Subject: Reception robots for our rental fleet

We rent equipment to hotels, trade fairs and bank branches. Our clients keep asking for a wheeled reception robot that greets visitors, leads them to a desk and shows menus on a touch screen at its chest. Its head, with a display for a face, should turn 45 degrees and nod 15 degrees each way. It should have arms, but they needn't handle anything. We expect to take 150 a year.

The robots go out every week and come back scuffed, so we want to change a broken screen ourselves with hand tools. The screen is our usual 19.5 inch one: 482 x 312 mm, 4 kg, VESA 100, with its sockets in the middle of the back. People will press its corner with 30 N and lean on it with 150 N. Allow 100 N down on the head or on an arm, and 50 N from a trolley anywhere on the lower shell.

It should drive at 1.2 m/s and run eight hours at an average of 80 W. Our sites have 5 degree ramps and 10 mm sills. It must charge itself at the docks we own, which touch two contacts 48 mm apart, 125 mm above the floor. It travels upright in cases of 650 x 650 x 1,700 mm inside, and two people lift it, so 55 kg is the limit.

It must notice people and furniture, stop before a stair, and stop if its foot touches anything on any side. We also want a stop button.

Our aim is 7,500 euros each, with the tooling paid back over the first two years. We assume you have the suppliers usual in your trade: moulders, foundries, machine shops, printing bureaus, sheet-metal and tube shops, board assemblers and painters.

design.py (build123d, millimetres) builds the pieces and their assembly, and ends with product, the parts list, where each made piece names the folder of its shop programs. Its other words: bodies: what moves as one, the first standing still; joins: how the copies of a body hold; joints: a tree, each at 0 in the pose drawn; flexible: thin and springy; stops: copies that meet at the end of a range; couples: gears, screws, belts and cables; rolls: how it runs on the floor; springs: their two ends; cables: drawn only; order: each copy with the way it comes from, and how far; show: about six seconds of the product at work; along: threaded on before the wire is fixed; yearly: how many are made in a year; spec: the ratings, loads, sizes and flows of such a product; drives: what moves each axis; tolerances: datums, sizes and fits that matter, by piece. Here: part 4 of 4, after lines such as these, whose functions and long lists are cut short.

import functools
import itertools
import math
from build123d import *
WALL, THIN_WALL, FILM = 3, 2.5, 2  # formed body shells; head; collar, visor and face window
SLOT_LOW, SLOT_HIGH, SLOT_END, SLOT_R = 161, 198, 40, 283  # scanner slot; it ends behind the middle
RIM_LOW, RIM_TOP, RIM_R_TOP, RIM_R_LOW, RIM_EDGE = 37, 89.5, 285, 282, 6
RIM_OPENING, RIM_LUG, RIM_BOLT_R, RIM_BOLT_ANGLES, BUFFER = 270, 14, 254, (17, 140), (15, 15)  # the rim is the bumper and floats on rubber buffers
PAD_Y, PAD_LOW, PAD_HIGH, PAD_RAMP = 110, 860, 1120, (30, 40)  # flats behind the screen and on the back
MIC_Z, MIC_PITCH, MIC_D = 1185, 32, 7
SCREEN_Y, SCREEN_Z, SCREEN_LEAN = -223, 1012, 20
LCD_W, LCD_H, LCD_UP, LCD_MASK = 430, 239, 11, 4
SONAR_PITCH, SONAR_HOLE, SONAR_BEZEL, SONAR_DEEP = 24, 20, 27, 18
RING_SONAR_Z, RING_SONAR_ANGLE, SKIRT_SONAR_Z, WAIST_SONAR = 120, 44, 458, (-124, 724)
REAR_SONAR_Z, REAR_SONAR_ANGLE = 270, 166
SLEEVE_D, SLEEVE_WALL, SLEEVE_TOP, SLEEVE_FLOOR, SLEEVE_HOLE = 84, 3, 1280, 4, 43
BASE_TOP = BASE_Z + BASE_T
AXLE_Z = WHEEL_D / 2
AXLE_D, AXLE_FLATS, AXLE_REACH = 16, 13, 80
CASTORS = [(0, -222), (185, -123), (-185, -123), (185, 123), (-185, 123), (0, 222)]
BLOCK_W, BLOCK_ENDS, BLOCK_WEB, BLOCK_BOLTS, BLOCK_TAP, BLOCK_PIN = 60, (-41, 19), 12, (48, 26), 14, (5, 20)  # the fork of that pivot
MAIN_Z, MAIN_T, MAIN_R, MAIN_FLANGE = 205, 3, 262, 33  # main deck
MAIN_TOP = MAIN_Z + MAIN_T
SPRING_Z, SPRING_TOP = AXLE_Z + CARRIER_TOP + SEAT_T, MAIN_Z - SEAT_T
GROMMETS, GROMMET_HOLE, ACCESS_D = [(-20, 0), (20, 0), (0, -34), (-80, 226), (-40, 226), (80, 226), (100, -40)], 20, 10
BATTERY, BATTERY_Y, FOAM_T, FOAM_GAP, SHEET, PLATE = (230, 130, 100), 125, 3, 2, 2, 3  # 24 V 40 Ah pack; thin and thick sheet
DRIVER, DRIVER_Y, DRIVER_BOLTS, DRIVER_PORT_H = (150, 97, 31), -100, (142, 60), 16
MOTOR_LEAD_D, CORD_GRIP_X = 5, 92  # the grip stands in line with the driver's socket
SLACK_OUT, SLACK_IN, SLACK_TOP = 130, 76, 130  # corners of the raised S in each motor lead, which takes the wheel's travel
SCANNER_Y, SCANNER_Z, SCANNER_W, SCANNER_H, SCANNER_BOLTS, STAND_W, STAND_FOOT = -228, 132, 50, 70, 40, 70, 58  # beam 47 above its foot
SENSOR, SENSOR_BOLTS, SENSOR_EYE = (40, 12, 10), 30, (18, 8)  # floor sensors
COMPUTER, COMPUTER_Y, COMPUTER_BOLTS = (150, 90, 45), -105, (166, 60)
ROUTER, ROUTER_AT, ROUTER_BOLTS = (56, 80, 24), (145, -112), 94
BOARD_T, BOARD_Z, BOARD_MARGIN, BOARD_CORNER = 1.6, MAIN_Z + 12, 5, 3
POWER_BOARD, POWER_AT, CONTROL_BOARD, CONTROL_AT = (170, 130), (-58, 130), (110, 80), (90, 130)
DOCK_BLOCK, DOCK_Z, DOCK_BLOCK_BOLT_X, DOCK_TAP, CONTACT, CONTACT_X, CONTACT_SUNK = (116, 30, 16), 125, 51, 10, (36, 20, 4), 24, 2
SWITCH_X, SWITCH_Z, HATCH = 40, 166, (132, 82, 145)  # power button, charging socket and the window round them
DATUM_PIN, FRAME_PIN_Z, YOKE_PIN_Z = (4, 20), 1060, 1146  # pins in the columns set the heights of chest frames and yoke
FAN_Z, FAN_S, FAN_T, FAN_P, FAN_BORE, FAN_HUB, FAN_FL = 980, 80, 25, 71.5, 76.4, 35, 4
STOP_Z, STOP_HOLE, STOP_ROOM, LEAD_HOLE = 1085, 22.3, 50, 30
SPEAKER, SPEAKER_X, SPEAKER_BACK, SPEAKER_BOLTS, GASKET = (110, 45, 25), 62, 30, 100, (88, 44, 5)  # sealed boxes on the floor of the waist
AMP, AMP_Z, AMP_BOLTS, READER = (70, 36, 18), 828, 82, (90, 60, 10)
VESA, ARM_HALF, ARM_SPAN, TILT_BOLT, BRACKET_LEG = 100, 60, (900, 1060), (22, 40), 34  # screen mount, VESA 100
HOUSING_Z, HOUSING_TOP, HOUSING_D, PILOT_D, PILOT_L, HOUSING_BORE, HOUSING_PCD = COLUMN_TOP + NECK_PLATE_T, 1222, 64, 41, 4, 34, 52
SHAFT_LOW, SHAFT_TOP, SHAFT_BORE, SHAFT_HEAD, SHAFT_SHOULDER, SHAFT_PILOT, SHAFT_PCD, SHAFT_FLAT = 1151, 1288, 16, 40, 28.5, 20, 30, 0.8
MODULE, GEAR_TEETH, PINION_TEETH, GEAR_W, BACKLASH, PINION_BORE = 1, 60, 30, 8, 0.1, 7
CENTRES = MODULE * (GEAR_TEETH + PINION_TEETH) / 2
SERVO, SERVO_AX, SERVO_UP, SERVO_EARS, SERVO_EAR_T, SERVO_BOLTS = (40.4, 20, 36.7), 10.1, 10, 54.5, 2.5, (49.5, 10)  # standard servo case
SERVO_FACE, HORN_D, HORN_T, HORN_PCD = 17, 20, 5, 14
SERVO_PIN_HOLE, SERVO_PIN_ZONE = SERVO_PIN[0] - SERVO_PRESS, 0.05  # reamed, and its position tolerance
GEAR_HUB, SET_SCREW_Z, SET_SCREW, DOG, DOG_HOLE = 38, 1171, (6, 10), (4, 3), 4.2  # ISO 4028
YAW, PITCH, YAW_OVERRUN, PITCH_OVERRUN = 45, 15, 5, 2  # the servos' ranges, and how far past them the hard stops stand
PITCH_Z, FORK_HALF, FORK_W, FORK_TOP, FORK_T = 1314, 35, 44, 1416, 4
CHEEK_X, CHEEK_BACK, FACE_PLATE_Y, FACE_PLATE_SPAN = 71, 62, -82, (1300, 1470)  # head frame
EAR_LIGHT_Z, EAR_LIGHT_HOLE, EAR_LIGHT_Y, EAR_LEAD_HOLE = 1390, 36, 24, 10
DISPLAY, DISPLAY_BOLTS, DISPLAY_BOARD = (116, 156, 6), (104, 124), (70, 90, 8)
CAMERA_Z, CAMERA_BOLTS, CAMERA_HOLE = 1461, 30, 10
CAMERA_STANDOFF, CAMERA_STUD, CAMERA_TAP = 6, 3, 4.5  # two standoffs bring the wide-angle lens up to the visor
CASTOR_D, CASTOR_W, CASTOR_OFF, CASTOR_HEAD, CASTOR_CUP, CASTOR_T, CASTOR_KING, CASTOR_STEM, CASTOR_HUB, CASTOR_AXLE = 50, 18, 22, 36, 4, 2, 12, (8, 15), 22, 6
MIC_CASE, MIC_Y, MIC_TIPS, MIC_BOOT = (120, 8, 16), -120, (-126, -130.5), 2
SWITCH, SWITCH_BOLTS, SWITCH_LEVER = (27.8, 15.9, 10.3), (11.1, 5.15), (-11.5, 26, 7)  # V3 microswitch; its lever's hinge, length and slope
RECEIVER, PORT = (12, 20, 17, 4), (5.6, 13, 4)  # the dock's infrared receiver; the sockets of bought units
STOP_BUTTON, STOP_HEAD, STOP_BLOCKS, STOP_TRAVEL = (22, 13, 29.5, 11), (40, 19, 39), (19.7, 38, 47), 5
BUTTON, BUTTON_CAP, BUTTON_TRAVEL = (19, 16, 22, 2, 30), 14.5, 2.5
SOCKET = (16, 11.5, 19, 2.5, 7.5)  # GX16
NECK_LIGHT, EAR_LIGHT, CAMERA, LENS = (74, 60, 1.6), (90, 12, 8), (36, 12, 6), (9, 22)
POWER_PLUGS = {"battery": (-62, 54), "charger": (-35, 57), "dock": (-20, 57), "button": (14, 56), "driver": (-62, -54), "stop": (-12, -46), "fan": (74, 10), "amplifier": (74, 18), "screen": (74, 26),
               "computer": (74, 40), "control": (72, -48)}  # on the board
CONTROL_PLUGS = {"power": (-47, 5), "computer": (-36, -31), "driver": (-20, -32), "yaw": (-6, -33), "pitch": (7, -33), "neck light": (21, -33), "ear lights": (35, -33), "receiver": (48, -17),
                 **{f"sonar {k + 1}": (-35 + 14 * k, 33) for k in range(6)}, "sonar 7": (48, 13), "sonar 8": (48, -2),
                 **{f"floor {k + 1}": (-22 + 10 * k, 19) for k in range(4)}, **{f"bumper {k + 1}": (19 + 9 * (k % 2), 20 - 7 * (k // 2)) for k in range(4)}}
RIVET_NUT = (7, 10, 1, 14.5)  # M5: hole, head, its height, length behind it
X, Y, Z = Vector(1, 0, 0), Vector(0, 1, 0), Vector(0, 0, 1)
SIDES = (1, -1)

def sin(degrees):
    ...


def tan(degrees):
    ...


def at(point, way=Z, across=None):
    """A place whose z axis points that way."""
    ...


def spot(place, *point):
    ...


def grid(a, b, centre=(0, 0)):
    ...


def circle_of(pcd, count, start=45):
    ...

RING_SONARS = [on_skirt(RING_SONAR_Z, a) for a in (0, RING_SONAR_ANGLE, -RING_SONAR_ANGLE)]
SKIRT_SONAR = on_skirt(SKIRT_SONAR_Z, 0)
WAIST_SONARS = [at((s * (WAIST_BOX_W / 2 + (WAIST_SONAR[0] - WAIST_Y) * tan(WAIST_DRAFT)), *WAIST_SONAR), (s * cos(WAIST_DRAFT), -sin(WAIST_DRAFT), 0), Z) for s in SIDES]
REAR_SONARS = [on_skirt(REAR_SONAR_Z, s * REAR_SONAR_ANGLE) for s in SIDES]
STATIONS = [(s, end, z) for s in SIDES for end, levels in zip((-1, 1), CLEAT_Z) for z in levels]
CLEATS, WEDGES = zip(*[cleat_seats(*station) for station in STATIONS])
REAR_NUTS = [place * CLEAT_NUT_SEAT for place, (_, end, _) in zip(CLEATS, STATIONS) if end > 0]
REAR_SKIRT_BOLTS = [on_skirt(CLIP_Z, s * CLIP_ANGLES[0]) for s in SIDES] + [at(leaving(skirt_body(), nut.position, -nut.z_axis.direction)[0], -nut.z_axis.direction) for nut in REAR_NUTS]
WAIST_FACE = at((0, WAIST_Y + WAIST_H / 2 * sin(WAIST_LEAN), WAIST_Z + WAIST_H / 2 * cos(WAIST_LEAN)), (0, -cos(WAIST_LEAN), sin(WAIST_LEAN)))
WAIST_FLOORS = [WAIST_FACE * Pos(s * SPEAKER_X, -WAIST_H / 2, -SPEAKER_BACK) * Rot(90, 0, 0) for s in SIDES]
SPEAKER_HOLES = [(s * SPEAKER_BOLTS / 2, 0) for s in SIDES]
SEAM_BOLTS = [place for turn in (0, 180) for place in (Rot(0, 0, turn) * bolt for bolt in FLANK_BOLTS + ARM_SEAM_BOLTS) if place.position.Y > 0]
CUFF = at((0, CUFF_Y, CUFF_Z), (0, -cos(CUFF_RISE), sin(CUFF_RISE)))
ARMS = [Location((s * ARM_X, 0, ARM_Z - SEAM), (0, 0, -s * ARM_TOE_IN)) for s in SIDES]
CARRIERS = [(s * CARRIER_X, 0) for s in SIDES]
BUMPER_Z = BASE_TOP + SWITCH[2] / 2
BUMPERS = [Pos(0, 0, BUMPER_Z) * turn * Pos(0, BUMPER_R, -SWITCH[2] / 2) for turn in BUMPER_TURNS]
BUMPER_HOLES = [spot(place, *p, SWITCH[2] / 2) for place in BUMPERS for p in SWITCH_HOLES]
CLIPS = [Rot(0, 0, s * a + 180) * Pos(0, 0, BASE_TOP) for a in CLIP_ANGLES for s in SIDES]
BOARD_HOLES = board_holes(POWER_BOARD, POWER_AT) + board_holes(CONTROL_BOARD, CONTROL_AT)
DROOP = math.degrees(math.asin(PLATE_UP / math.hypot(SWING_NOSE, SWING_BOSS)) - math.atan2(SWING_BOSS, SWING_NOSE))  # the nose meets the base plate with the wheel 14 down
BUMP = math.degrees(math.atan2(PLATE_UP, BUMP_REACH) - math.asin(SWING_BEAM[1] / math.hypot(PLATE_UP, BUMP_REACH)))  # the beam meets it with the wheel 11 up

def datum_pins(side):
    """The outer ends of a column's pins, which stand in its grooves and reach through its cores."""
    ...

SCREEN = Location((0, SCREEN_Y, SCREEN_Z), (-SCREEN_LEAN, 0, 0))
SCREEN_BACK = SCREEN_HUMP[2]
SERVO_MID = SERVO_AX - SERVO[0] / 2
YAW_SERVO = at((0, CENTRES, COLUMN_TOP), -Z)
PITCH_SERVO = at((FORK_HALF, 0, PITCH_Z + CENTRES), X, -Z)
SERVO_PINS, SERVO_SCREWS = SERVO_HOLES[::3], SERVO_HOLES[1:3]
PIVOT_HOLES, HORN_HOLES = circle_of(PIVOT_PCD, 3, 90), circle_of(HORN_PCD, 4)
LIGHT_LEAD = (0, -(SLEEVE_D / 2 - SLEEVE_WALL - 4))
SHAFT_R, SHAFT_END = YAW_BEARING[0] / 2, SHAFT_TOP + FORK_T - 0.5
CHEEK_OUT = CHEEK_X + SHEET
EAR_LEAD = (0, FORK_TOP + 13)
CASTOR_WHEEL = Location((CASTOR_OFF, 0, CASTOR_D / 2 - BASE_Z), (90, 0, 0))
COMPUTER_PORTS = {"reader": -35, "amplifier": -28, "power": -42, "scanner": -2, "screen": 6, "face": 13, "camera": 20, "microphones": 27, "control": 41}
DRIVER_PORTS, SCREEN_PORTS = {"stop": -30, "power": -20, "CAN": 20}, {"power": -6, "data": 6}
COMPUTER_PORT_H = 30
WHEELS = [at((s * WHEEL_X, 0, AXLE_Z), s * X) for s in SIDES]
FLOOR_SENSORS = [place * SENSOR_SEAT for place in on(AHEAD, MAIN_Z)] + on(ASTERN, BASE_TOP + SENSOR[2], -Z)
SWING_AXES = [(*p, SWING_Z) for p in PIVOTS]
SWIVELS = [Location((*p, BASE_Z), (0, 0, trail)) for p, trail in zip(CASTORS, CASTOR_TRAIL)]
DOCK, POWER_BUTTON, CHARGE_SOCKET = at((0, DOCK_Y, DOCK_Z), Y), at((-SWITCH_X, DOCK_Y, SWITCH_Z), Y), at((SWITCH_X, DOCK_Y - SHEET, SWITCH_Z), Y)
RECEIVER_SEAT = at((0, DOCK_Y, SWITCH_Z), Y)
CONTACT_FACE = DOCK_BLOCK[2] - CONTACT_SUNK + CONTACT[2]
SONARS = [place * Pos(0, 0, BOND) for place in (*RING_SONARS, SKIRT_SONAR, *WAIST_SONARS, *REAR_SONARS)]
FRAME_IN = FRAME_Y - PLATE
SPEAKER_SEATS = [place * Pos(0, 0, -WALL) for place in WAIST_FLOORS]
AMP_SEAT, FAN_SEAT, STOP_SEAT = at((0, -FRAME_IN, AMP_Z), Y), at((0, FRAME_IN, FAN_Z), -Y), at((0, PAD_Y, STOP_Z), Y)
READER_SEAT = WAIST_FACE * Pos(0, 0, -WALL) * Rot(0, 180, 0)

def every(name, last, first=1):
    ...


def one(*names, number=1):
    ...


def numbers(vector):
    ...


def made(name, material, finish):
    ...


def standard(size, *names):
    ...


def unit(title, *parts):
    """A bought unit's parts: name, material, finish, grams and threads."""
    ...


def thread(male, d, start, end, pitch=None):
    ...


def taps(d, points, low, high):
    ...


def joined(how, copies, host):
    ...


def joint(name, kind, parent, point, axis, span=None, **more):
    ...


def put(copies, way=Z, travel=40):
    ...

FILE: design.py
def group(name, way, travel, *steps):
    """Built on the bench, then put in as one."""
    return [{"group": name, "steps": list(steps)}, put([f"@{name}"], way, travel)]


def both_sides(name, count, travel=30, way=X):
    return [put(every(name, count // 2), way, travel), put(every(name, count, count // 2 + 1), -way, travel)]


def magnets(copies):
    return [put([f"Shell magnet-{k}" for k in side], s * X) for s, side in zip(SIDES, (copies[:2], copies[2:]))]


def outward(place):
    return place.z_axis.direction


def cable(d, *way):
    """A lead along straight runs, bent at four diameters. A body's name among the points puts the rest on that body."""
    body, points = "frame", []
    for item in way:
        if isinstance(item, str):
            body = item
        else:
            points.append((body, Vector(item)))
    runs = [b - a for (_, a), (_, b) in zip(points, points[1:])]
    room = [run.length * (0.95 if k in (0, len(runs) - 1) else 0.49) for k, run in enumerate(runs)]
    through = [(*points[0], runs[0])]
    for (body, corner), a, b, *rooms in zip(points[1:], runs, runs[1:], room, room[1:]):
        cut = min(4 * d * max(tan(a.get_angle(b) / 2), 0.4), *rooms)
        through += [(body, corner - a.normalized() * cut, a), (body, corner + b.normalized() * cut, b)]
    return {"d": d, "finish": "black rubber", "through": [[body, numbers(p), numbers(way.normalized())] for body, p, way in [*through, (*points[-1], runs[-1])]]}


LOW_RUN, HIGH_RUN, FLOOR_RUN, BEAM_RUN, LANE_Y, STRANDS, LOOM = 250, 266, 138, 191, 10, circle_of(7.6, 4), circle_of(11, 6, 0)  # the harness
FRONT_LINK, REAR_LINK = ((166, -220), (77, -220)), ((120, 250), (120, 205))  # corners of the leads between two bumper switches
PORT_Y, PORT_Z = COMPUTER_Y + COMPUTER[1] / 2 - PORT[2], MAIN_TOP + COMPUTER_PORT_H
DRIVER_BACK, DRIVER_PORT_Z, BOARD_TOP = DRIVER_Y + DRIVER[1] / 2 - PORT[2], BASE_TOP + DRIVER_PORT_H, BOARD_Z + BOARD_T


def plug(name, z=HIGH_RUN):
    """Up from a board's plug."""
    centre, (x, y) = (CONTROL_AT, CONTROL_PLUGS[name[8:]]) if name.startswith("control ") else (POWER_AT, POWER_PLUGS[name])
    return [(centre[0] + x, centre[1] + y, height) for height in (BOARD_TOP, z)]


def riser(name, x, top, y=LANE_Y):
    """From a board's plug up between the columns."""
    return [*plug(name), (x, 50, HIGH_RUN), (x, y, HIGH_RUN), (x, y, top)]


def port(name, top):
    """From the computer up between the columns."""
    x = COMPUTER_PORTS[name]
    return [(x, PORT_Y, PORT_Z), (x, -LANE_Y, PORT_Z), (x, -LANE_Y, top)]


def to_computer(name):
    """From a board to the computer, between the columns."""
    x = COMPUTER_PORTS[name]
    return [(x, 55, LOW_RUN), (x, 0, PORT_Z), (x, PORT_Y, PORT_Z)]


def to_driver(name):
    return [(DRIVER_PORTS[name], y, DRIVER_PORT_Z) for y in (DRIVER_BACK + 20, DRIVER_BACK)]


def through_deck(grommet, strand, high, low):
    x, y, _ = Vector(GROMMETS[grommet]) + Vector((0, 0) if strand is None else LOOM[strand])
    return [(x, y, high), (x, y, low)]


def through_neck(strand):
    return [(*STRANDS[strand], SHAFT_LOW - 30), "neck", (*STRANDS[strand], SHAFT_END + 18)]


def into(place, x, z, run=40):
    """Straight up to the back of a unit."""
    return [spot(place, x, 0, z - run), spot(place, x, 0, z)]


def into_screen(name):
    return [spot(SCREEN, SCREEN_PORTS[name], y, 0) for y in ((SCREEN_Z - FAN_Z) / sin(SCREEN_LEAN), SCREEN_BACK - PORT[2])]


def into_switch(number):
    """Down to a bumper switch's tabs."""
    x, y, _ = spot(BUMPERS[number - 1], -9, -SWITCH[1] / 2 - 8, 0)
    return [(x, y, FLOOR_RUN), (x, y, BUMPER_Z)]


def switch_link(first, second, side, corners):
    """From one bumper switch's opening contact to the common tab of the next, flat over the base plate and under the battery's way out."""
    return [spot(BUMPERS[first - 1], SWITCH[0] / 2 + 8, 4.5, SWITCH[2] / 2), *[(side * x, y, BUMPER_Z) for x, y in corners], into_switch(second)[-1]]


def into_stop(x):
    return [(x, PAD_Y - STOP_BLOCKS[2] + 8, STOP_Z - STOP_BLOCKS[1] / 2 - run) for run in (28, 0)]


HANDS = ("left", "right")
WHITE, SILVER, BLACK = "#f1f1ee paint", "#b4b8bb paint", "black paint"
STEEL, STRONG_STEEL, ALLOY, SHEET_ALLOY = "mild steel S235", "structural steel S355", "aluminium 6061-T6", "aluminium 5052-H32"
HUB_MOTOR = "brushless hub motor 5.5 inch, 24 V 100 W, 3 N m rated, 8 N m peak, 270 rpm, Hall sensors and 1024-line encoder"
BUS_SERVO = "bus servo 12 V, 1 N m rated, 3 N m stall, 45 rpm, steel gears, magnetic encoder, disc horn"
FRONT_MAGNETS, REAR_MAGNETS = (1, 2, 5, 6), (3, 4, 7, 8)
CASTOR_NUMBERS, REAR_CLEATS = range(1, len(CASTORS) + 1), [k for k, (_, end, _) in enumerate(STATIONS, 1) if end > 0]
HEAD_SHELLS = one("Head front", "Head rear", "Visor", "Face window", "Ear rim left", "Ear rim right")

product = {
    "name": "Wheeled reception robot with chest screen",
    "yearly": 150,
    "pieces": {
        **made("Base plate", STEEL, BLACK), **made("Pivot block", ALLOY, "aluminium"), **made("Wheel carrier", ALLOY, "aluminium"), **made("Axle cap", STRONG_STEEL, "zinc steel"),
        **made("Spring", "spring steel", "spring steel"), **made("Column", "aluminium 6063-T6", "aluminium"), **made("Deck post", ALLOY, "aluminium"), **made("Scanner stand", STEEL, BLACK),
        **made("Battery tray", STEEL, BLACK), **made("Battery pad", "foam", "dark grey foam"), **made("Battery strap", STEEL, BLACK), **made("Dock panel", STEEL, BLACK),
        **made("Dock block", "acetal (POM)", "black plastic"), **made("Dock contact", "copper", "nickel"), **made("Skirt clip", STEEL, "zinc steel"), **made("Main deck", SHEET_ALLOY, "aluminium"),
        **made("Column angle", STEEL, "zinc steel"), **made("Power board", "FR4", "green"), **made("Control board", "FR4", "green"),
        **made("Skirt front", "ABS", WHITE), **made("Base ring", "ABS", WHITE), **made("Skirt left", "ABS", WHITE), **made("Skirt right", "ABS", WHITE), **made("Skirt rear", "ABS", WHITE),
        **made("Slot window", "acrylic", "black plastic"), **made("Arch frame", SHEET_ALLOY, "#8d9296 paint"), **made("Rim", "ABS", "#969b9f paint"), **made("Waist collar", "ABS", SILVER),
        **made("Chest frame", SHEET_ALLOY, BLACK), **made("Shoulder yoke", STRONG_STEEL, BLACK), **made("Forearm", "PA6", SILVER), **made("Hand", "PA6", WHITE),
        **made("Torso front", "ABS", WHITE), **made("Torso rear", "ABS", WHITE), **made("Waist glass", "acrylic", "black plastic"), **made("Shoulder deck", "ABS", SILVER),
        **made("Screen arm", STEEL, WHITE), **made("Screen bracket", STEEL, WHITE),
        **made("Neck plate", SHEET_ALLOY, "aluminium"), **made("Neck housing", ALLOY, "aluminium"), **made("Neck shaft", ALLOY, "aluminium"), **made("Yaw gear", ALLOY, "aluminium"),
        **made("Pinion", "brass C360", "brass"), **made("Neck sleeve", "acrylic", "#dfeeee plastic"), **made("Neck fork", STEEL, "zinc steel"), **made("Pitch gear", ALLOY, "aluminium"),
        **made("Pitch pivot", ALLOY, "aluminium"), **made("Head frame", SHEET_ALLOY, BLACK), **made("Head front", "ABS", WHITE), **made("Head rear", "ABS", WHITE),
        **made("Visor", "ABS", "black plastic"), **made("Face window", "PC", "clear"), **made("Ear rim left", "PA12", "#25282c paint"), **made("Ear rim right", "PA12", "#25282c paint"),
        **made("Ear panel", "acrylic", "#d5e6e4 plastic"), **made("Rear collar", "ABS", SILVER), **made("Yaw stop", ALLOY, "aluminium"), **made("Tie bar", ALLOY, "aluminium"),
        **made("Spring seat", "acetal (POM)", "black plastic"), **made("Battery stop", STEEL, BLACK), **made("Sensor bracket", STEEL, "zinc steel"), **made("Skirt cleat", SHEET_ALLOY, "aluminium"),
        **made("Skirt wedge", "ABS", "white plastic"), **made("Hip strip", "PA12", "white plastic"), **made("Flank strip", "PA12", "white plastic"), **made("Shoulder strip", "PA12", "white plastic"),
        **made("Speaker gasket", "foam", "dark grey foam"), **made("Deck liner", "ABS", "white plastic"), **made("Neck ball", "PA12", WHITE),
        **standard("ISO4762 M6x16", "Post screw", "Deck screw"), **standard("ISO4762 M6x25", "Axle screw"), **standard("ISO4762 M5x20", "Column screw", "Neck plate screw", "Arm screw", "Seat screw"),
        **standard("ISO4762 M5x12", "Screen arm screw", "Yaw stop screw"), **standard("ISO4762 M5x10", "Angle foot screw", "Arch screw", "Yoke screw"),
        **standard("ISO4762 M5x8", "Angle screw", "Frame screw", "Tilt screw"), **standard("ISO4762 M4x12", "Housing screw"), **standard("ISO4762 M4x10", "Block screw", "Screen screw", "Fork screw"),
        **standard("ISO4762 M4x8", "Strap screw", "Case screw", "Servo screw", "Pivot screw", "Tie screw", "Battery screw"), **standard("ISO4762 M4x6", "Driver screw", "Stand screw", "Dock screw", "Clip screw"),
        **standard("ISO4762 M3x30", "Fan screw"), **standard("ISO4762 M3x12", "Pinion screw"), **standard("ISO4762 M3x10", "Sleeve screw"), **standard("ISO4762 M3x6", "Scanner screw", "Board screw", "Display screw", "Bracket screw"),
        **standard("ISO4762 M3x5", "Amplifier screw"), **standard("ISO4762 M2x6", "Camera screw"), **standard("ISO7380 M5x10", "Torso screw"),
        **standard("ISO7380 M4x6", "Rim screw"), **standard("ISO7380 M4x10", "Skirt screw"), **standard("ISO7380 M3x8", "Seam screw", "Loudspeaker screw"), **standard("ISO7380 M3x6", "Head screw"), **standard("ISO10642 M4x25", "Contact screw"),
        **standard("ISO7040 M8", "Castor nut"), **standard("ISO10511 M4", "Contact nut"), **standard("ISO7089 M5", "Torso washer"), **standard("ISO7089 M3", "Fan washer"),
        **standard("MAGNET 6x2", "Shell magnet", "Ear magnet"), **standard("ISO2338 6x16", "Wrist pin"), **standard("CLINCH M5", "Angle nut", "Frame nut", "Tilt nut", "Seat nut"), **standard("CLINCH M4", "Case nut", "Tray nut", "Cleat nut"), **standard("CLINCH M3", "Cheek nut"),
        **standard("STANDOFF M3x12", "Board standoff"), **standard("STANDOFF M4x6", "Clip standoff"), **standard("BEARING 6805", "Yaw bearing outer", "Yaw bearing inner"),
        **standard("ISO4762 M5x16", "Pivot block screw"), **standard("ISO4762 M4x16", "Liner screw"), **standard("ISO4762 M3x16", "Switch screw", "Sensor screw"), **standard("ISO2338 10x60", "Swing pin"), **standard("ISO2338 4.5x8", "Servo pin"),
        **standard("TAPPING 3.5x16", "Cleat screw"), **standard("TAPPING 2.9x9.5", "Neck ball screw"), **standard("INSERT M3x6", "Seam insert"), **standard("FOOT 16x4", "Clip pad"),
        **{name: {"bought": f"slotted spring pin ISO 8752 {d} x {long}, heavy duty", "material": "spring steel", "finish": "oiled spring steel", "grams": grams}
           for name, (d, long), grams in (("Block pin", BLOCK_PIN, 1.8), ("Datum pin", DATUM_PIN, 1.2))},
        **unit("flanged button head screw ISO 7380-2 M5 x 10, steel 10.9", ("Idle screw", "alloy steel", "blackened steel", 2.6, thread(True, 5, (0, 0, 0), (0, 0, -10)))),
        **unit("flanged ball bearing F688-ZZ 8 x 16 x 5", ("Pitch bearing outer", "bearing steel", "steel", 3), ("Pitch bearing inner", "bearing steel", "steel", 1.4)),
        "Circlip": {"bought": "shaft circlip DIN 471 25 x 1.2, groove 23.9 x 1.3", "material": "spring steel", "finish": "blackened steel", "grams": 1.8, "flexible": True},
        **unit("socket set screw with dog point ISO 4028 M6 x 10, steel 45H", ("Set screw", "alloy steel", "blackened steel", 1.4, thread(True, SET_SCREW[0], (0, 0, 0), (0, 0, DOG[1] - SET_SCREW[1])))),
        **unit("rubber buffer mount 15 x 15 M4, stud 10 mm and tapped hole", ("Rim buffer", "rubber NR", "black rubber", 6, thread(True, 4, (0, 0, 0), (0, 0, -10)), *taps(4, [(0, 0)], BUFFER[1], BUFFER[1] - 4))),
        **unit("flanged plain bush 10 x 12 x 10, flange 18, plastic", ("Swing bush", "filled pa6 with solid lubricant", "dark grey plastic", 0.7)),
        **unit("blind rivet nut M5, flat head, sheet 3-5.5, steel", ("Arm nut", "zinc steel", "zinc steel", 2.2, *taps(5, [(0, 0)], -9, -RIVET_NUT[3]))),
        **unit("slide-in T-slot nut with spring ball for profile 20, slot 6, M5, steel", ("Slot nut", "mild steel", "zinc steel", 2, *taps(5, [(0, 0)], -4.9, -0.8))),
        **unit("brass hexagon standoff M4 x 15 with 6 mm stud", ("Rim standoff", "brass", "brass", 5, thread(True, 4, (0, 0, 0), (0, 0, -6)), *taps(4, [(0, 0)], 15, 4.5))),
        **unit("brass hexagon standoff M4 x 20 with 6 mm stud", ("Liner standoff", "brass", "brass", 7, thread(True, 4, (0, 0, 0), (0, 0, -6)), *taps(4, [(0, 0)], 20, 12))),
        **unit("brass hexagon standoff M3 x 10 with 6 mm stud", ("Head standoff", "brass", "brass", 2.2, thread(True, 3, (0, 0, 0), (0, 0, -6)), *taps(3, [(0, 0)], 10, 4))),
        **unit("brass hexagon standoff M2 x 6 with 3 mm stud", ("Camera standoff", "brass", "brass", 0.7, thread(True, 2, (0, 0, 0), (0, 0, -CAMERA_STUD)), *taps(2, [(0, 0)], CAMERA_STANDOFF, CAMERA_STANDOFF - CAMERA_TAP))),
        **{name: {"bought": f"snap-in nylon grommet (snap bushing) for a {d} mm hole, {t} mm panel", "material": "PA6", "finish": "black plastic", "grams": grams, "flexible": True}
           for name, d, t, grams in (("Grommet", GROMMET_HOLE, MAIN_T, 1), ("Ear grommet", EAR_LEAD_HOLE, SHEET, 0.4))},
        **unit("self-adhesive nylon cord grip (stand-off cable clamp) for a 5 mm lead", ("Cord grip", "PA6", "white plastic", 1.2)),
        **unit("swivel castor with M8 x 15 stem, rubber wheel 50 x 18, 70 high, 40 kg", ("Castor head", "zinc steel", "zinc steel", 37, thread(True, CASTOR_STEM[0], (0, 0, 0), (0, 0, CASTOR_STEM[1]))),
               ("Castor fork", "zinc steel", "zinc steel", 57), ("Castor wheel", "rubber", "dark grey rubber", 32)),
        **unit(HUB_MOTOR, ("Hub motor stator", "steel", "steel", 1250), ("Hub motor rotor", "aluminium", "black paint", 870), ("Hub motor tyre", "rubber", "black rubber", 280)),
        **unit("lithium-ion battery pack 24 V 40 Ah, 56 cells 21700 of 5 Ah, with 40 A protection board and thermistor", ("Battery", "lithium-ion cells in PVC", "#2456a6 plastic", 4600)),
        **unit("two-channel servo driver for hub motors, 24 V, 2 x 15 A peak, CAN", ("Motor driver", "aluminium", "black paint", 420)),
        **unit("laser scanner (lidar) 905 nm, 270 degrees, 20 m, USB 5 V 2.5 W", ("Laser scanner", "PC", "black plastic", 170, *taps(3, grid(SCANNER_BOLTS, SCANNER_BOLTS), 0, 6))),
        **unit("fanless computer 12 V 18 W, 8 GB, with inertial sensor", ("Computer", "aluminium", "dark grey paint", 800)),
        **unit("wireless router, USB 5 V 2 W", ("Router", "ABS", "white plastic", 60)),
        **unit("stereo audio amplifier 12 V, 2 x 5 W", ("Amplifier", "aluminium", "black paint", 55)),
        **unit("contactless card reader, USB 5 V 0.5 W", ("Card reader", "ABS", "black plastic", 50)),
        **unit("linear four-microphone array in a closed case with rubber boots, echo cancelling, USB 5 V 0.3 W", ("Microphone array", "ABS", "black plastic", 16), ("Microphone boots", "rubber EPDM", "black rubber", 6)),
        **unit("twin ultrasonic range sensor 40 kHz, 5 V, panel bezel", ("Sonar", "ABS", "black plastic", 14), ("Sonar cans", "aluminium", "aluminium", 2)),
        **unit("infrared time-of-flight floor sensor, 0.03 to 2 m, 5 V 0.15 W, switching output", ("Floor sensor", "ABS", "black plastic", 5)),
        **unit("V3 microswitch with a 26 mm hinge lever, 5 A", ("Bumper switch", "pbt", "black plastic", 6), ("Bumper lever", "stainless steel 304", "stainless steel", 0.5)),
        **unit("infrared docking receiver 38 kHz, M12 panel barrel, 5 V", ("Dock receiver", "PC", "black plastic", 6, thread(True, RECEIVER[0], (0, 0, 0), (0, 0, -RECEIVER[1]), 1)),
               ("Dock receiver nut", "pa6", "black plastic", 1, thread(False, RECEIVER[0], (0, 0, -SHEET), (0, 0, -SHEET - 4), 1))),
        **unit("19.5 inch touch screen 12 V 20 W, VESA 100", ("Screen case", "aluminium", "#dde3e0 paint", 3200, *[thread(False, 4, (x, SCREEN_BACK, z), (x, SCREEN_BACK - 10, z)) for x, z in grid(VESA, VESA)]),
               ("Screen mask", "PC", "black plastic", 130), ("Screen panel", "glass", "#56688f plastic", 700)),
        **unit("7 inch display, USB-C 5 V 3 W", ("Face display", "steel", "black paint", 170, *taps(3, grid(*DISPLAY_BOLTS), 0, 4.6)), ("Face panel", "glass", "#8290d8 plastic", 30)),
        **unit("wide-angle camera module 8 MP, USB 5 V 1 W", ("Camera", "FR4", "black plastic", 8, *taps(2, [(s * CAMERA_BOLTS / 2, 0) for s in SIDES], 0, CAMERA[2]))),
        **unit("RGB LED ring 74 x 60, 5 V 1.5 W, self-adhesive", ("Neck light", "FR4", "white plastic", 6)), **unit("RGB LED module 90 x 12, 5 V 0.7 W, self-adhesive", ("Ear light", "PC", "white plastic", 9)),
        **unit(BUS_SERVO, ("Servo case", "PA6-GF30", "black plastic", 58), ("Servo horn", "aluminium", "aluminium", 5, *taps(3, HORN_HOLES, SERVO_FACE, SERVO_FACE - HORN_T))),
        **unit("loudspeaker in a sealed box 110 x 45 x 25, 4 ohm, 5 W", ("Loudspeaker", "ABS", "black plastic", 85, *taps(3, SPEAKER_HOLES, 0, -7))),
        **unit("axial fan 80 x 80 x 25, closed corners, 12 V, 64 m3/h", ("Fan frame", "pbt, glass-filled", "black plastic", 44), ("Fan rotor", "pbt, glass-filled", "dark grey plastic", 30)),
        **unit("emergency stop button, 22 mm barrel, 40 mm mushroom, latching, 2 NC contacts", ("Stop button body", "pa6", "black plastic", 14, thread(True, 22, (0, 0, -STOP_BUTTON[1]), (0, 0, 0), 1.5)),
               ("Stop button head", "pa6", "red plastic", 14), ("Stop button nut", "pa6", "grey plastic", 4, thread(False, 22, (0, 0, -WALL - 6), (0, 0, -WALL), 1.5)), ("Stop button contacts", "pa6", "grey plastic", 28)),
        **unit("panel push button 19 mm, latching, flush, 5 A", ("Power button body", "stainless steel 304", "stainless steel", 22, thread(True, 19, (0, 0, 0), (0, 0, -BUTTON[1]), 1)),
               ("Power button cap", "stainless steel 304", "stainless steel", 3.6), ("Power button nut", "nickel brass", "nickel", 4.2, thread(False, 19, (0, 0, -SHEET), (0, 0, -SHEET - 3), 1))),
        **unit("GX aviation connector, 16 mm panel socket, 3 pins, 125 V, 7 A", ("Charging socket", "zinc alloy, nickel plated", "nickel", 12, thread(True, 16, (0, 0, 0), (0, 0, SOCKET[1]), 1)),
               ("Charging socket nut", "brass, nickel plated", "nickel", 1.4, thread(False, 16, (0, 0, SHEET), (0, 0, SHEET + 2), 1))),
    },
    "bodies": {
        "frame": ["Base plate-1"],
        **{f"{hand} carrier": [*one("Wheel carrier", "Axle cap", "Hub motor stator", "Spring seat", "Seat screw", number=k), *every("Swing bush", 2 * k, 2 * k - 1), *every("Axle screw", 4 * k, 4 * k - 3)]
           for k, hand in enumerate(HANDS, 1)},
        **{f"{hand} wheel": one("Hub motor rotor", "Hub motor tyre", number=k) for k, hand in enumerate(HANDS, 1)},
        **{f"castor {k} {part}": [f"Castor {part}-{k}"] for k in CASTOR_NUMBERS for part in ("fork", "wheel")},
        "neck": [*one("Neck shaft", "Yaw gear", "Set screw", "Circlip", "Neck fork", "Neck ball"), *every("Yaw bearing inner", 2), *every("Fork screw", 4), *every("Neck ball screw", 2), *every("Pitch bearing outer", 2),
                 "Servo case-2", *every("Servo screw", 4, 3), *every("Servo pin", 4, 3)],
        "yaw pinion": [*one("Servo horn", "Pinion"), *every("Pinion screw", 4)],
        "head": [*one("Pitch gear", "Pitch pivot", "Head frame", "Face display", "Face panel", "Camera", "Idle screw"), *HEAD_SHELLS, *every("Pitch bearing inner", 2), *every("Pivot screw", 3), *every("Display screw", 4),
                 *every("Camera standoff", 2), *every("Camera screw", 2), *every("Ear light", 2), *every("Ear grommet", 3), *every("Head standoff", 8), *every("Head screw", 8), *every("Ear panel", 2),
                 *every("Cheek nut", 8), *every("Tie bar", 2), *every("Tie screw", 4), *every("Shell magnet", 8), *every("Ear magnet", 8)],
        "pitch pinion": [*one("Servo horn", "Pinion", number=2), *every("Pinion screw", 8, 5)],
        "fan": ["Fan rotor-1"], "stop button": ["Stop button head-1"], "power button": ["Power button cap-1"],
    },
    # The screws of axles, pivot blocks, spring seats, columns, neck and head frame are set with threadlocker, which no join names
    # The bearings' inner rings are a push fit without interference, held by shoulders and the circlip
    # Pads, gaskets, cord grips, lights, card reader and waist glass are stuck on with tape
    # The sonars' cans come potted in their bezels
    # The rim gives 3 mm on its buffers, and a switch's lever with it, until it meets the base plate's lobes
    "joins": [
        *joined("press", [*every("Angle nut", 4), *every("Seat nut", 2), *every("Case nut", 6), *every("Board standoff", len(BOARD_HOLES))], "Main deck-1"), *joined("snap", every("Grommet", len(GROMMETS)), "Main deck-1"),
        *joined("press", every("Block pin", 4), "Base plate-1"), *joined("press", every("Tray nut", 2), "Battery tray-1"), *joined("press", every("Servo pin", 2), "Neck plate-1"), *joined("press", every("Servo pin", 4, 3), "Neck fork-1"),
        *[[f"Cleat nut-{n}", f"Skirt cleat-{k}", "press"] for n, k in enumerate(REAR_CLEATS, 1)],
        *[[f"Skirt cleat-{k}", "Base ring-1" if z < SLOT_LOW else "Skirt front-1", "glue"] for k, (_, end, z) in enumerate(STATIONS, 1) if end < 0],
        *[[f"Skirt wedge-{k}", f"Skirt {HANDS[s < 0]}-1", "glue"] for k, (s, _, _) in enumerate(STATIONS, 1)],
        *joined("glue", every("Cord grip", 2), "Base plate-1"),

        *[join for k in (1, 2) for join in (
            *joined("press", every("Swing bush", 2 * k, 2 * k - 1), f"Wheel carrier-{k}"), [f"Swing pin-{k}", f"Pivot block-{k}", "press"], *joined("press", every("Datum pin", 3 * k, 3 * k - 2), f"Column-{k}"),
            *joined("press", every("Seam insert", 3 * k - 1, 3 * k - 2), f"Flank strip-{k}"), [f"Seam insert-{3 * k}", f"Shoulder strip-{k}", "press"], [f"Clip pad-{k}", f"Skirt clip-{k + 2}", "glue"],
            *joined("glue", one("Flank strip", "Shoulder strip", "Speaker gasket", number=k), "Torso front-1"), [f"Hip strip-{k}", "Skirt front-1", "glue"], *joined("press", every("Frame nut", 4 * k, 4 * k - 3), f"Chest frame-{k}"),
            [f"Clip standoff-{k}", f"Skirt clip-{k}", "press"], [f"Yaw bearing outer-{k}", "Neck housing-1", "press"], [f"Yaw bearing inner-{k}", "Neck shaft-1", "press"], [f"Pitch bearing outer-{k}", "Neck fork-1", "press"],
            *joined("glue", one("Skirt front", "Base ring", f"Skirt {HANDS[k - 1]}"), f"Arch frame-{k}"), ["Slot window-1", f"Skirt {HANDS[k - 1]}-1", "glue"],
            *joined("glue", one("Wrist pin", "Hand", number=k), f"Forearm-{k}"),
            *joined("crimp", every("Arm nut", 2 * k, 2 * k - 1), f"Forearm-{k}"), [f"Ear grommet-{k}", "Head frame-1", "snap"],
            [f"Ear light-{k}", "Head frame-1", "glue"], *joined("glue", [*every("Ear magnet", 4 * k, 4 * k - 3), f"Ear panel-{k}"], f"Ear rim {HANDS[k - 1]}-1"))],
        ["Pitch bearing inner-1", "Pitch gear-1", "press"], ["Pitch bearing inner-2", "Pitch pivot-1", "press"],
        *joined("press", every("Tilt nut", 4), "Screen arm-1"), *joined("press", every("Cheek nut", 8), "Head frame-1"), ["Ear grommet-3", "Head frame-1", "snap"],
        *[join for k in range(1, 9) for join in ([f"Shell magnet-{k}", "Head front-1" if k in FRONT_MAGNETS else "Head rear-1", "glue"], [f"Ear magnet-{k}", f"Shell magnet-{k}", "magnet"])],
        *[[f"Sonar cans-{k}", f"Sonar-{k}", "glue"] for k in range(1, len(SONARS) + 1)], ["Battery pad-1", "Battery strap-1", "glue"], ["Battery pad-2", "Battery stop-1", "glue"],
        *joined("glue", [*every("Sonar", 3), "Slot window-1"], "Base ring-1"), *joined("glue", ["Sonar-4", *one("Slot window", "Waist collar")], "Skirt front-1"), *joined("glue", ["Rear collar-1", *every("Sonar", 8, 7)], "Skirt rear-1"),
        *joined("glue", [*every("Sonar", 6, 5), *one("Waist glass", "Card reader", "Microphone boots")], "Torso front-1"),
        ["Deck liner-1", "Shoulder deck-1", "glue"], ["Neck light-1", "Neck sleeve-1", "glue"], *joined("glue", one("Head front", "Face window"), "Visor-1"),
    ],
    "joints": [
        *[joint(f"{hand} carrier", "hinge", "frame", p, X, (-round(DROOP, 2), round(BUMP, 2))) for hand, p in zip(HANDS, SWING_AXES)],
        *[joint(f"{hand} wheel", "hinge", f"{hand} carrier", place.position, X) for hand, place in zip(HANDS, WHEELS)],
        *[joint(f"castor {k} fork", "hinge", "frame", place.position, Z) for k, place in enumerate(SWIVELS, 1)],
        *[joint(f"castor {k} wheel", "hinge", f"castor {k} fork", (place * CASTOR_WHEEL).position, outward(place * CASTOR_WHEEL)) for k, place in enumerate(SWIVELS, 1)],
        joint("neck", "hinge", "frame", (0, 0, HOUSING_TOP), Z, (-YAW, YAW)), joint("yaw pinion", "hinge", "frame", YAW_SERVO.position, Z),
        joint("head", "hinge", "neck", (0, 0, PITCH_Z), X, (-PITCH, PITCH)), joint("pitch pinion", "hinge", "neck", PITCH_SERVO.position, X),
        joint("fan", "hinge", "frame", FAN_SEAT.position, Y),
        joint("stop button", "slide", "frame", STOP_SEAT.position, -Y, (0, STOP_TRAVEL), holds_by=one("Stop button body", "Stop button head")),
        joint("power button", "slide", "frame", POWER_BUTTON.position, -Y, (0, BUTTON_TRAVEL), holds_by=one("Power button body", "Power button cap")),
    ],
    "tolerances": {"Neck fork": {"features": [{"at": numbers(spot(PITCH_SERVO, *p, -FORK_T / 2)), "size": "H7", "position": SERVO_PIN_ZONE} for p in SERVO_PINS]}},
    "stops": [{"joint": f"{hand} carrier", "at": round(angle, 2), "between": [f"Wheel carrier-{k}", "Base plate-1"]} for k, hand in enumerate(HANDS, 1) for angle in (-DROOP, BUMP)],
    "couples": [{"follows": "yaw pinion", "drive": "neck", "ratio": -GEAR_TEETH / PINION_TEETH, "between": ["Pinion-1", "Yaw gear-1"]},
                {"follows": "pitch pinion", "drive": "head", "ratio": -GEAR_TEETH / PINION_TEETH, "between": ["Pinion-2", "Pitch gear-1"]}],
    "springs": [{"copy": f"Spring-{k + 1}", "from": ["frame", [*p, SPRING_TOP]], "to": [f"{HANDS[k]} carrier", [*p, SPRING_Z]]} for k, p in enumerate(CARRIERS)],
    "drives": [*[{"joint": f"{hand} wheel", "by": one("Hub motor stator", "Hub motor rotor", number=k), "rated": 3, "peak": 8, "speed": 980, "brake": False} for k, hand in enumerate(HANDS, 1)],  # the driver's limit, 1.2 m/s
               {"joint": "neck", "by": one("Servo case", "Servo horn"), "rated": 1.8, "peak": 5.4, "speed": 60, "brake": False},
               {"joint": "head", "by": one("Servo case", "Servo horn", number=2), "rated": 1.8, "peak": 5.4, "speed": 40, "brake": False}],
    "rolls": {"along": [0, -1, 0], "wheels": [["left wheel", "Hub motor tyre-1"], ["right wheel", "Hub motor tyre-2"], *[[f"castor {k} wheel", f"Castor wheel-{k}"] for k in CASTOR_NUMBERS]]},
    # Rails, all from the power board:
    #   24 V pack, 40 Ah, 40 A protection; charged at 29.4 V, 5 A through the socket or the dock contacts, each behind a diode and sensed by the control board.
    #   24 V drive, 25 A fuse and a relay for 30 A at 30 V DC, precharged through 10 ohm and a 0.35 A resettable fuse: motor driver (2 x 4.2 A rated, 2 x 10 A peak), which feeds both hub motors and reads their Hall sensors and encoders.
    #   12 V servo, 5 A converter and fuse, behind the same relay: yaw and pitch servos (2 A stall each, encoders inside), by way of the control board.
    #   12 V computer, 5 A converter: 2.4 A for the computer and for scanner, router, card reader, microphones, camera and face display on its USB.
    #   12 V system, 5 A converter: 2.7 A for screen, amplifier and fan.
    #   5 V, 5 A converter: control board, eight sonars, four floor sensors, dock receiver, neck and ear lights. The control board also reads eight bumper switches, two opening contacts in series on each lead; it talks to the driver by CAN and to the computer by USB.
    # The power button switches the system rails and the relay's coil, behind a 5 A fuse.
    # One contact of the stop button tells the driver to brake. The other drops a latch: the servos are dead at once, and the relay, which a capacitor holds while the wheels brake, a second later. The computer stays on.
    # Only the control board's ARM pulse sets the latch again, and a link in the charger's plug keeps it dropped.
    # No plug fits a socket of another voltage or pin-out.
    # The risers are laced to the columns with cable ties, which are not drawn
    "cables": [
        cable(6, *plug("battery", 275), *through_deck(3, None, 275, 150), (GROMMETS[3][0], BATTERY_Y + BATTERY[1] / 2, 150)),
        cable(3, *plug("button"), *through_deck(4, 3, HIGH_RUN, SWITCH_Z), spot(POWER_BUTTON, -2.7, 0, -BUTTON[4] - 7)),
        cable(4, *plug("charger"), *through_deck(4, 0, HIGH_RUN, SWITCH_Z), spot(CHARGE_SOCKET, 0, 0, -43), spot(CHARGE_SOCKET, 0, 0, -12)),
        *[cable(3, *plug("dock", LOW_RUN), *through_deck(4, k, LOW_RUN, 150), *into(DOCK, s * CONTACT_X, CONTACT_FACE - 25, 26)) for s, k in zip(SIDES, (1, 2))],
        cable(3, *plug("control receiver"), *through_deck(5, 3, HIGH_RUN, SWITCH_Z), *into(RECEIVER_SEAT, 0, -RECEIVER[1], 20)),
        cable(6, *plug("driver", LOW_RUN), (-20, 45, LOW_RUN), *through_deck(0, None, LOW_RUN, DRIVER_PORT_Z), *to_driver("power")),
        cable(3, *plug("control driver", LOW_RUN), (25, 50, LOW_RUN), *through_deck(1, 0, LOW_RUN, DRIVER_PORT_Z), *to_driver("CAN")),
        *[cable(MOTOR_LEAD_D, (s * (DRIVER[0] / 2 - 9 - PORT[2]), DRIVER_Y, DRIVER_PORT_Z), (s * SLACK_OUT, DRIVER_Y, DRIVER_PORT_Z), (s * (SLACK_OUT + SLACK_IN) / 2, DRIVER_Y / 2, SLACK_TOP),
                f"{hand} carrier", (s * SLACK_IN, 0, AXLE_Z), spot(wheel, 0, 0, -AXLE_REACH)) for s, hand, wheel in zip(SIDES, HANDS, WHEELS)],
        cable(4, *[(COMPUTER_PORTS["scanner"], y, z) for y, z in ((PORT_Y, PORT_Z), (GROMMETS[2][1], PORT_Z), (GROMMETS[2][1], SCANNER_Z + 14), (SCANNER_Y + SCANNER_W / 2, SCANNER_Z + 14))]),
        *[cable(3, *plug(f"control sonar {k}", LOW_RUN), (20 - 4 * k, 50, LOW_RUN), *through_deck(1, k, LOW_RUN, RING_SONAR_Z), (20 - 4 * k, -60, RING_SONAR_Z), *into(place, SONAR_PITCH / 2, -SONAR_DEEP))
          for k, place in enumerate(RING_SONARS, 1)],
        cable(3, *riser("control sonar 4", 0, 400, 0), *into(SKIRT_SONAR, SONAR_PITCH / 2, -SONAR_DEEP)),
        *[cable(3, *riser(f"control sonar {k}", x, WAIST_SONAR[1] + SONAR_PITCH / 2, -LANE_Y), *into(place, SONAR_PITCH / 2, -SONAR_DEEP, 40)) for k, x, place in zip((5, 6), (34, -13), WAIST_SONARS)],
        *[cable(3, *plug(f"control sonar {k}", REAR_SONAR_Z + 15), *into(place, SONAR_PITCH / 2, -SONAR_DEEP)) for k, place in enumerate(REAR_SONARS, 7)],
        *[cable(3, *plug(f"control floor {k}"), *through_deck(6, k, HIGH_RUN, BEAM_RUN), (s * 75, -135, BEAM_RUN), *[spot(place, -s * (SENSOR[0] / 2 + x), 0, SENSOR[2] / 2) for x in (18, 0)])
          for k, (s, place) in enumerate(zip(SIDES, FLOOR_SENSORS), 1)],
        *[cable(3, *plug(f"control floor {k}"), *through_deck(grommet, 1, HIGH_RUN, 130), *into(place, 0, 0, 25)) for k, grommet, place in zip((3, 4), (5, 3), FLOOR_SENSORS[2:])],
        *[cable(3, *plug(f"control bumper {k}"), *through_deck(6, k + 2, HIGH_RUN, FLOOR_RUN), (s * 110, -130, FLOOR_RUN), *into_switch(k)) for k, s in enumerate(SIDES, 1)],
        *[cable(3, *plug(f"control bumper {k}"), *through_deck(grommet, 2, HIGH_RUN, 150), (s * 175, 200, 150), *into_switch(k)) for k, grommet, s in zip((3, 4), (5, 3), SIDES)],
        *[cable(3, *switch_link(k, k + 4, s, FRONT_LINK)) for k, s in enumerate(SIDES, 1)],
        *[cable(3, *switch_link(k + 4, k, s, REAR_LINK)) for k, s in enumerate(SIDES, 3)],
        cable(4, *plug("computer", LOW_RUN), *to_computer("power")),
        cable(4, *plug("control computer", LOW_RUN), *to_computer("control")),
        cable(5, *plug("control"), *plug("control power")[::-1]),
        cable(4, (COMPUTER[0] / 2, ROUTER_AT[1], MAIN_TOP + 14), (ROUTER_AT[0] - ROUTER[0] / 2, ROUTER_AT[1], MAIN_TOP + 14)),
        cable(3, *port("reader", 725), *[(COMPUTER_PORTS["reader"], -118, z) for z in (725, spot(READER_SEAT, 0, 0, 0).Z)], spot(READER_SEAT, -COMPUTER_PORTS["reader"], 0, READER[2])),
        cable(3, *riser("amplifier", -21, AMP_Z + 8), (-21, AMP[2] - FRAME_IN, AMP_Z + 8)),
        cable(3, *port("amplifier", AMP_Z + 8), (COMPUTER_PORTS["amplifier"], AMP[2] - FRAME_IN, AMP_Z + 8)),
        *[cable(3, *[(s * 20, y, z) for y, z in ((AMP[2] - FRAME_IN, AMP_Z - 10), (-68, AMP_Z - 10), (-68, 712))], spot(place, s * (20 - SPEAKER_X), -SPEAKER[1] / 2, -SPEAKER[2] / 2)) for s, place in zip(SIDES, SPEAKER_SEATS)],
        cable(4, *riser("screen", SCREEN_PORTS["power"], FAN_Z), *into_screen("power")),
        cable(5, *port("screen", FAN_Z), *into_screen("data")),
        cable(2.5, *riser("fan", -28, 860), (0, FRAME_IN - 2, 910), (0, FRAME_IN - 2, FAN_Z - FAN_S / 2)),
        cable(4, *riser("stop", -35, 1000), *into_stop(-5)),
        cable(3, *to_driver("stop")[::-1], *through_deck(0, 3, DRIVER_PORT_Z, 1000), *into_stop(5)),
        cable(3, *port("microphones", 1030), *[(COMPUTER_PORTS["microphones"], y, z) for y, z in ((-70, 1090), (-70, MIC_Z), (MIC_Y + MIC_BOOT + MIC_CASE[1], MIC_Z))]),
        cable(3, *riser("control neck light", 40, 1040, -LANE_Y), (0, -56, 1110), (0, -56, 1190), (*LIGHT_LEAD, 1204), (*LIGHT_LEAD, HOUSING_TOP + SLEEVE_FLOOR)),
        cable(3, *riser("control yaw", 6, 1000), (-52, 45, 1100), (-52, 82, 1160), (-52, 82, 1200), (-52, CENTRES, 1200), (SERVO_MID - SERVO[0] / 2, CENTRES, 1200)),
        cable(3, *riser("control pitch", 13, 1060), *through_neck(1), (-14, 3, PITCH_Z + 20), *[(x, 3, PITCH_Z + CENTRES + 10) for x in (-14, FORK_HALF + SERVO_UP - SERVO[2])]),
        cable(4, *port("face", 1060), *through_neck(3), "head", (-6, -12, 1362), (-6, FACE_PLATE_Y + DISPLAY_BOARD[2], 1362)),
        cable(3, *port("camera", 1060), *through_neck(2), "head", (-22, -30, 1380), (0, -45, CAMERA_Z), (0, FACE_PLATE_Y - CAMERA_STANDOFF, CAMERA_Z)),
        cable(3, *riser("control ear lights", 20, 1060), *through_neck(0), "head", (-5, 36, 1370), (-20, 1.6, EAR_LEAD[1]), *[(-CHEEK_OUT - 7, 1.6, z) for z in (EAR_LEAD[1], EAR_LIGHT_Z + EAR_LIGHT[1] / 2)]),
        cable(3, "head", *[(s * (CHEEK_OUT + 7), -1.6, z) for s, z in ((-1, EAR_LIGHT_Z + EAR_LIGHT[1] / 2), (-1, EAR_LEAD[1]), (1, EAR_LEAD[1]), (1, EAR_LIGHT_Z + EAR_LIGHT[1] / 2))]),
    ],
    "order": [
        {"put": ["Base plate-1"]},
        *[put(one("Castor head", "Castor fork", "Castor wheel", number=k), -Z) for k in CASTOR_NUMBERS], put(every("Castor nut", len(CASTORS))), put(every("Rim standoff", 4), -Z), put(every("Rim buffer", 4), -Z),
        *[step for k, hand in enumerate(HANDS, 1) for step in group(f"{hand} arm", -Z, 120, {"put": [f"Wheel carrier-{k}"]}, put([f"Swing bush-{2 * k - 1}"], X), put([f"Swing bush-{2 * k}"], -X),
                                                                    put([f"Pivot block-{k}"]), put([f"Swing pin-{k}"], X, 70))],
        put(every("Block pin", 4)), put(every("Pivot block screw", 8)), put(every("Spring seat", 2)), put(every("Seat screw", 2)),
        *[put(one("Hub motor stator", "Hub motor rotor", "Hub motor tyre", number=k), -Z, 160) for k in (1, 2)], put(every("Axle cap", 2), -Z, 80), put(every("Axle screw", 8), -Z, 80),
        put(every("Column", 2), Z, 120), put(every("Column screw", 4), -Z, 90), put(every("Deck post", 4), Z, 120), put(every("Post screw", 4), -Z, 90),
        put(["Motor driver-1"], Z, 160), put(every("Driver screw", 4) + every("Cord grip", 2)),
        *group("scanner", Z, 160, {"put": ["Scanner stand-1"]}, put(["Laser scanner-1"]), put(every("Scanner screw", 4), -Z, 70)), put(every("Stand screw", 2)),
        *[put(one("Bumper switch", "Bumper lever", number=k)) for k in range(1, len(BUMPERS) + 1)], put(every("Floor sensor", 4, 3)), put(every("Switch screw", len(BUMPER_HOLES)) + every("Sensor screw", 8, 5)),
        *group("tray", Z, 160, {"put": ["Battery tray-1"]}, put(every("Tray nut", 2), -Z)), *group("strap", Z, 160, {"put": ["Battery strap-1"]}, put(["Battery pad-1"], -Z, 130)), put(every("Strap screw", 4)),
        put(["Battery-1"], Y, 240), *group("battery stop", Y, 100, {"put": ["Battery stop-1"]}, put(["Battery pad-2"], -Y)), put(every("Battery screw", 2)),
        *group("dock", Z, 160, {"put": ["Dock block-1"]}, put(every("Dock contact", 2), Y), put(every("Contact screw", 2), Y), put(every("Contact nut", 2), -Y), put(["Dock panel-1"], -Y), put(every("Block screw", 2), -Y),
               put(one("Power button body", "Power button cap"), Y, 60), put(["Power button nut-1"], -Y, 60), put(["Charging socket-1"], -Y, 60), put(["Charging socket nut-1"], Y),
               put(["Dock receiver-1"], Y), put(["Dock receiver nut-1"], -Y, 60)), put(every("Dock screw", 2)),
        *[step for k, (clip, name, way) in enumerate(zip(CLIPS, every("Clip standoff", 2) + every("Clip pad", 2), (-Y, -Y, Y, Y)), 1)
          for step in group(f"clip {k}", Z, 100, {"put": [f"Skirt clip-{k}"]}, put([name], outward(clip * at((0, 0, 0), way))))], put(every("Clip screw", 8)),
        put(every("Spring", 2), Z, 60),
        *group("deck", Z, 1000, {"put": ["Main deck-1"]}, put(every("Angle nut", 4) + every("Case nut", 6) + every("Board standoff", len(BOARD_HOLES)), -Z), put(every("Grommet", len(GROMMETS)) + every("Seat nut", 2)),
               put(every("Spring seat", 4, 3) + every("Sensor bracket", 2), -Z), put(every("Seat screw", 4, 3), -Z), put(every("Bracket screw", 4)),
               *[put(copies, outward(FLOOR_SENSORS[0])) for copies in (every("Floor sensor", 2), every("Sensor screw", 4))]), put(every("Deck screw", 4)),
        put(every("Slot nut", 4), Z, 1000), put(every("Column angle", 2)), put(every("Angle foot screw", 4)), *both_sides("Angle screw", 4),
        put(one("Computer", "Router", "Power board", "Control board"), Z, 80), put(every("Case screw", 6) + every("Board screw", len(BOARD_HOLES))),
        *group("skirt", -Y, 520, {"put": ["Skirt front-1"]}, *both_sides("Arch frame", 2, 100), put(["Slot window-1"], -Y, 340), put(["Base ring-1"], -Y, 130),
               *both_sides("Skirt cleat", len(CLEATS), 60, -X), *both_sides("Skirt wedge", len(WEDGES)), *both_sides("Cleat screw", 2 * len(WEDGES), way=-X),
               *[put([f"Cleat nut-{k}"], outward(place), 15) for k, place in enumerate(REAR_NUTS, 1)], put(["Skirt left-1"], X, 100), put(["Skirt right-1"], -X, 100), put(every("Hip strip", 2), Y),
               *[put(one("Sonar", "Sonar cans", number=k), outward(place)) for k, place in enumerate(SONARS[:4], 1)], put(["Waist collar-1"], Z, 120)),
        *both_sides("Arch screw", 4, way=-X),
        *group("rear skirt", Y, 320, {"put": ["Skirt rear-1"]}, put(["Rear collar-1"], Z, 60), *[put(one("Sonar", "Sonar cans", number=k), outward(place)) for k, place in enumerate(REAR_SONARS, 7)]),
        *[put([f"Skirt screw-{k}"], outward(place)) for k, place in enumerate(REAR_SKIRT_BOLTS, 1)],
        put(["Rim-1"], -Z, 100), put(every("Rim screw", 4), -Z, 50),
        put(every("Slot nut", 16, 5), Z, 440), *[put([f"Datum pin-{k}"], outward(place)) for k, place in enumerate(datum_pins(1) + datum_pins(-1), 1)],
        *group("front frame", -Y, 140, {"put": ["Chest frame-1"]}, put([*every("Frame nut", 4), "Amplifier-1"], Y, 120), put(every("Amplifier screw", 2), Y, 120)),
        *group("rear frame", Y, 140, {"put": ["Chest frame-2"]}, put(every("Frame nut", 8, 5), -Y, 120), put(one("Fan frame", "Fan rotor"), -Y, 120), put(every("Fan washer", 4), -Y, 120), put(every("Fan screw", 4), -Y, 120)),
        *both_sides("Frame screw", 8),
        *group("arms", -Y, 160, {"put": every("Forearm", 2)}, put(every("Arm nut", 4)), put(["Shoulder yoke-1"]), put(every("Arm screw", 4), Z, 140)), put(every("Yoke screw", 4), -Y),
        *group("neck", Z, 80, {"put": ["Neck plate-1"]}, put(every("Servo pin", 2), -Z), put(["Neck housing-1"]), put(every("Housing screw", 4), -Z), put(["Yaw stop-1"], -Z), put(every("Yaw stop screw", 2), Z, 50),
               put(one("Yaw bearing outer", "Yaw bearing inner"), -Z), put(one("Yaw bearing outer", "Yaw bearing inner", number=2)), put(["Neck shaft-1"], Z, 90),
               put(one("Servo case", "Servo horn"), -Z, 60), put(every("Servo screw", 2), -Z), put(["Yaw gear-1"], -Z), put(["Circlip-1"], -Z), put(["Set screw-1"], X, 70), put(["Pinion-1"], -Z), put(every("Pinion screw", 4), -Z)),
        put(every("Neck plate screw", 4) + every("Liner standoff", 4)),
        *group("chest", -Y, 200, {"put": ["Torso front-1"]}, put(["Waist glass-1"], outward(WAIST_FACE)), put(["Card reader-1"], Y, 200), put(one("Microphone array", "Microphone boots"), Y, 200),
               *[{"put": every(name, 2), "path": [numbers(-12 * outward(WAIST_FLOORS[0])), numbers(200 * Y)]} for name in ("Speaker gasket", "Loudspeaker")], put(every("Loudspeaker screw", 4), outward(WAIST_FLOORS[0])),
               put(every("Flank strip", 2) + every("Shoulder strip", 2), Y), *[put([f"Seam insert-{k}"], outward(place), 15) for k, place in enumerate(SEAM_BOLTS, 1)],
               *[put(one("Sonar", "Sonar cans", number=k), outward(place)) for k, place in enumerate(WAIST_SONARS, 5)]),
        *group("screen arm", -Y, 100, {"put": ["Screen arm-1"]}, *both_sides("Tilt nut", 4, way=-X)), put(every("Screen arm screw", 4), -Y, 100),
        *group("back", Y, 200, {"put": ["Torso rear-1"]}, put(one("Stop button body", "Stop button head"), Y), put(["Stop button nut-1"], -Y, 120), put(["Stop button contacts-1"], -Y, 120)),
        put(every("Torso washer", 4), Y), put(every("Torso screw", 4), Y), *[put([f"Seam screw-{k}"], outward(place)) for k, place in enumerate(SEAM_BOLTS, 1)],
        *group("shoulders", Z, 100, {"put": ["Shoulder deck-1"]}, put(["Deck liner-1"], -Z)), put(every("Liner screw", 4), Z, 80),
        *group("sleeve", Z, 100, {"put": ["Neck sleeve-1"]}, put(["Neck light-1"], Z, 70)), put(every("Sleeve screw", 3), Z, 80),
        *group("fork", Z, 60, {"put": ["Neck fork-1"]}, put(every("Servo pin", 4, 3), X), *[put(one("Pitch bearing outer", "Pitch bearing inner", number=k), s * X) for k, s in enumerate(SIDES, 1)], put(["Neck ball-1"], -Z, 60), put(every("Neck ball screw", 2))),
        put(every("Fork screw", 4)),
        put(one("Servo case", "Servo horn", number=2), X), put(every("Servo screw", 4, 3), X), put(["Pinion-2"], X), put(every("Pinion screw", 8, 5), X), put(["Pitch gear-1"], X, 50), put(["Pitch pivot-1"], -X),
        *group("face", Z, 140, {"put": ["Head frame-1"]}, *both_sides("Cheek nut", 8, way=-X), put(one("Face display", "Face panel"), -Y), put(["Ear grommet-3"], -Y),
               *group("camera", -Y, 40, {"put": ["Camera-1"]}, put(every("Camera standoff", 2), Y)), put(every("Display screw", 4) + every("Camera screw", 2), Y, 160),
               *both_sides("Ear light", 2), *both_sides("Ear grommet", 2), *both_sides("Head standoff", 8), put(["Tie bar-1"], Y, 130), put(["Tie bar-2"], Y), *both_sides("Tie screw", 4)),
        put(every("Pivot screw", 3), X), put(["Idle screw-1"], -X),
        *group("mask", -Y, 200, {"put": ["Visor-1"]}, put(["Face window-1"], Y, 120), put(["Head front-1"], Y, 140), *magnets(FRONT_MAGNETS)),
        *group("nape", Y, 160, {"put": ["Head rear-1"]}, *magnets(REAR_MAGNETS)), *both_sides("Head screw", 8),
        *[step for k, (s, hand) in enumerate(zip(SIDES, HANDS), 1) for step in group(f"{hand} ear", s * X, 40, {"put": [f"Ear rim {hand}-1"]}, put(every("Ear magnet", 4 * k, 4 * k - 3), -s * X), put([f"Ear panel-{k}"], s * X))],
        *[put([f"{name}-{k}"], outward(arm * CUFF), 130) for k, arm in enumerate(ARMS, 1) for name in ("Wrist pin", "Hand")],
        *group("screen", outward(SCREEN * at((0, 0, 0), -Y)), 100, {"put": one("Screen case", "Screen mask", "Screen panel")}, *[put(copies, outward(SCREEN * at((0, 0, 0), Y))) for copies in (["Screen bracket-1"], every("Screen screw", 4))]),
        *both_sides("Tilt screw", 4),
    ],
    "show": [{"move": {"roll": 600}, "seconds": 2}, {"move": {"neck": 40}, "seconds": 0.9}, {"move": {"head": 14}, "seconds": 0.5}, {"move": {"head": -10}, "seconds": 0.6},
             {"move": {"neck": -40, "head": 0}, "seconds": 1.4}, {"light": True, "seconds": 0.5}, {"move": {"neck": 0, "roll": 0}, "seconds": 1.6}],
    "spec": {"size": [2 * RIM_R_TOP, None, 1500], "grams": 45000,
             "volts": 24, "watts": 80, "run_hours": 8, "mates": [["Screen bracket-1", "VESA 100"]],
             "loads": [{"on": "Screen case-1", "newtons": 30, "way": numbers(outward(SCREEN * at((0, 0, 0), Y))), "at": numbers(spot(SCREEN, LCD_W / 2, 0, LCD_H / 2))},  # a touch
                       *[{"on": copy, "newtons": newtons, "way": numbers(-Z)} for copy, newtons in (("Screen case-1", 150), ("Forearm-1", 100), ("Head rear-1", 100))],  # a visitor leans on it
                       {"joint": "neck", "newton_metres": 5.4}, {"joint": "head", "newton_metres": 5.4}]},
}
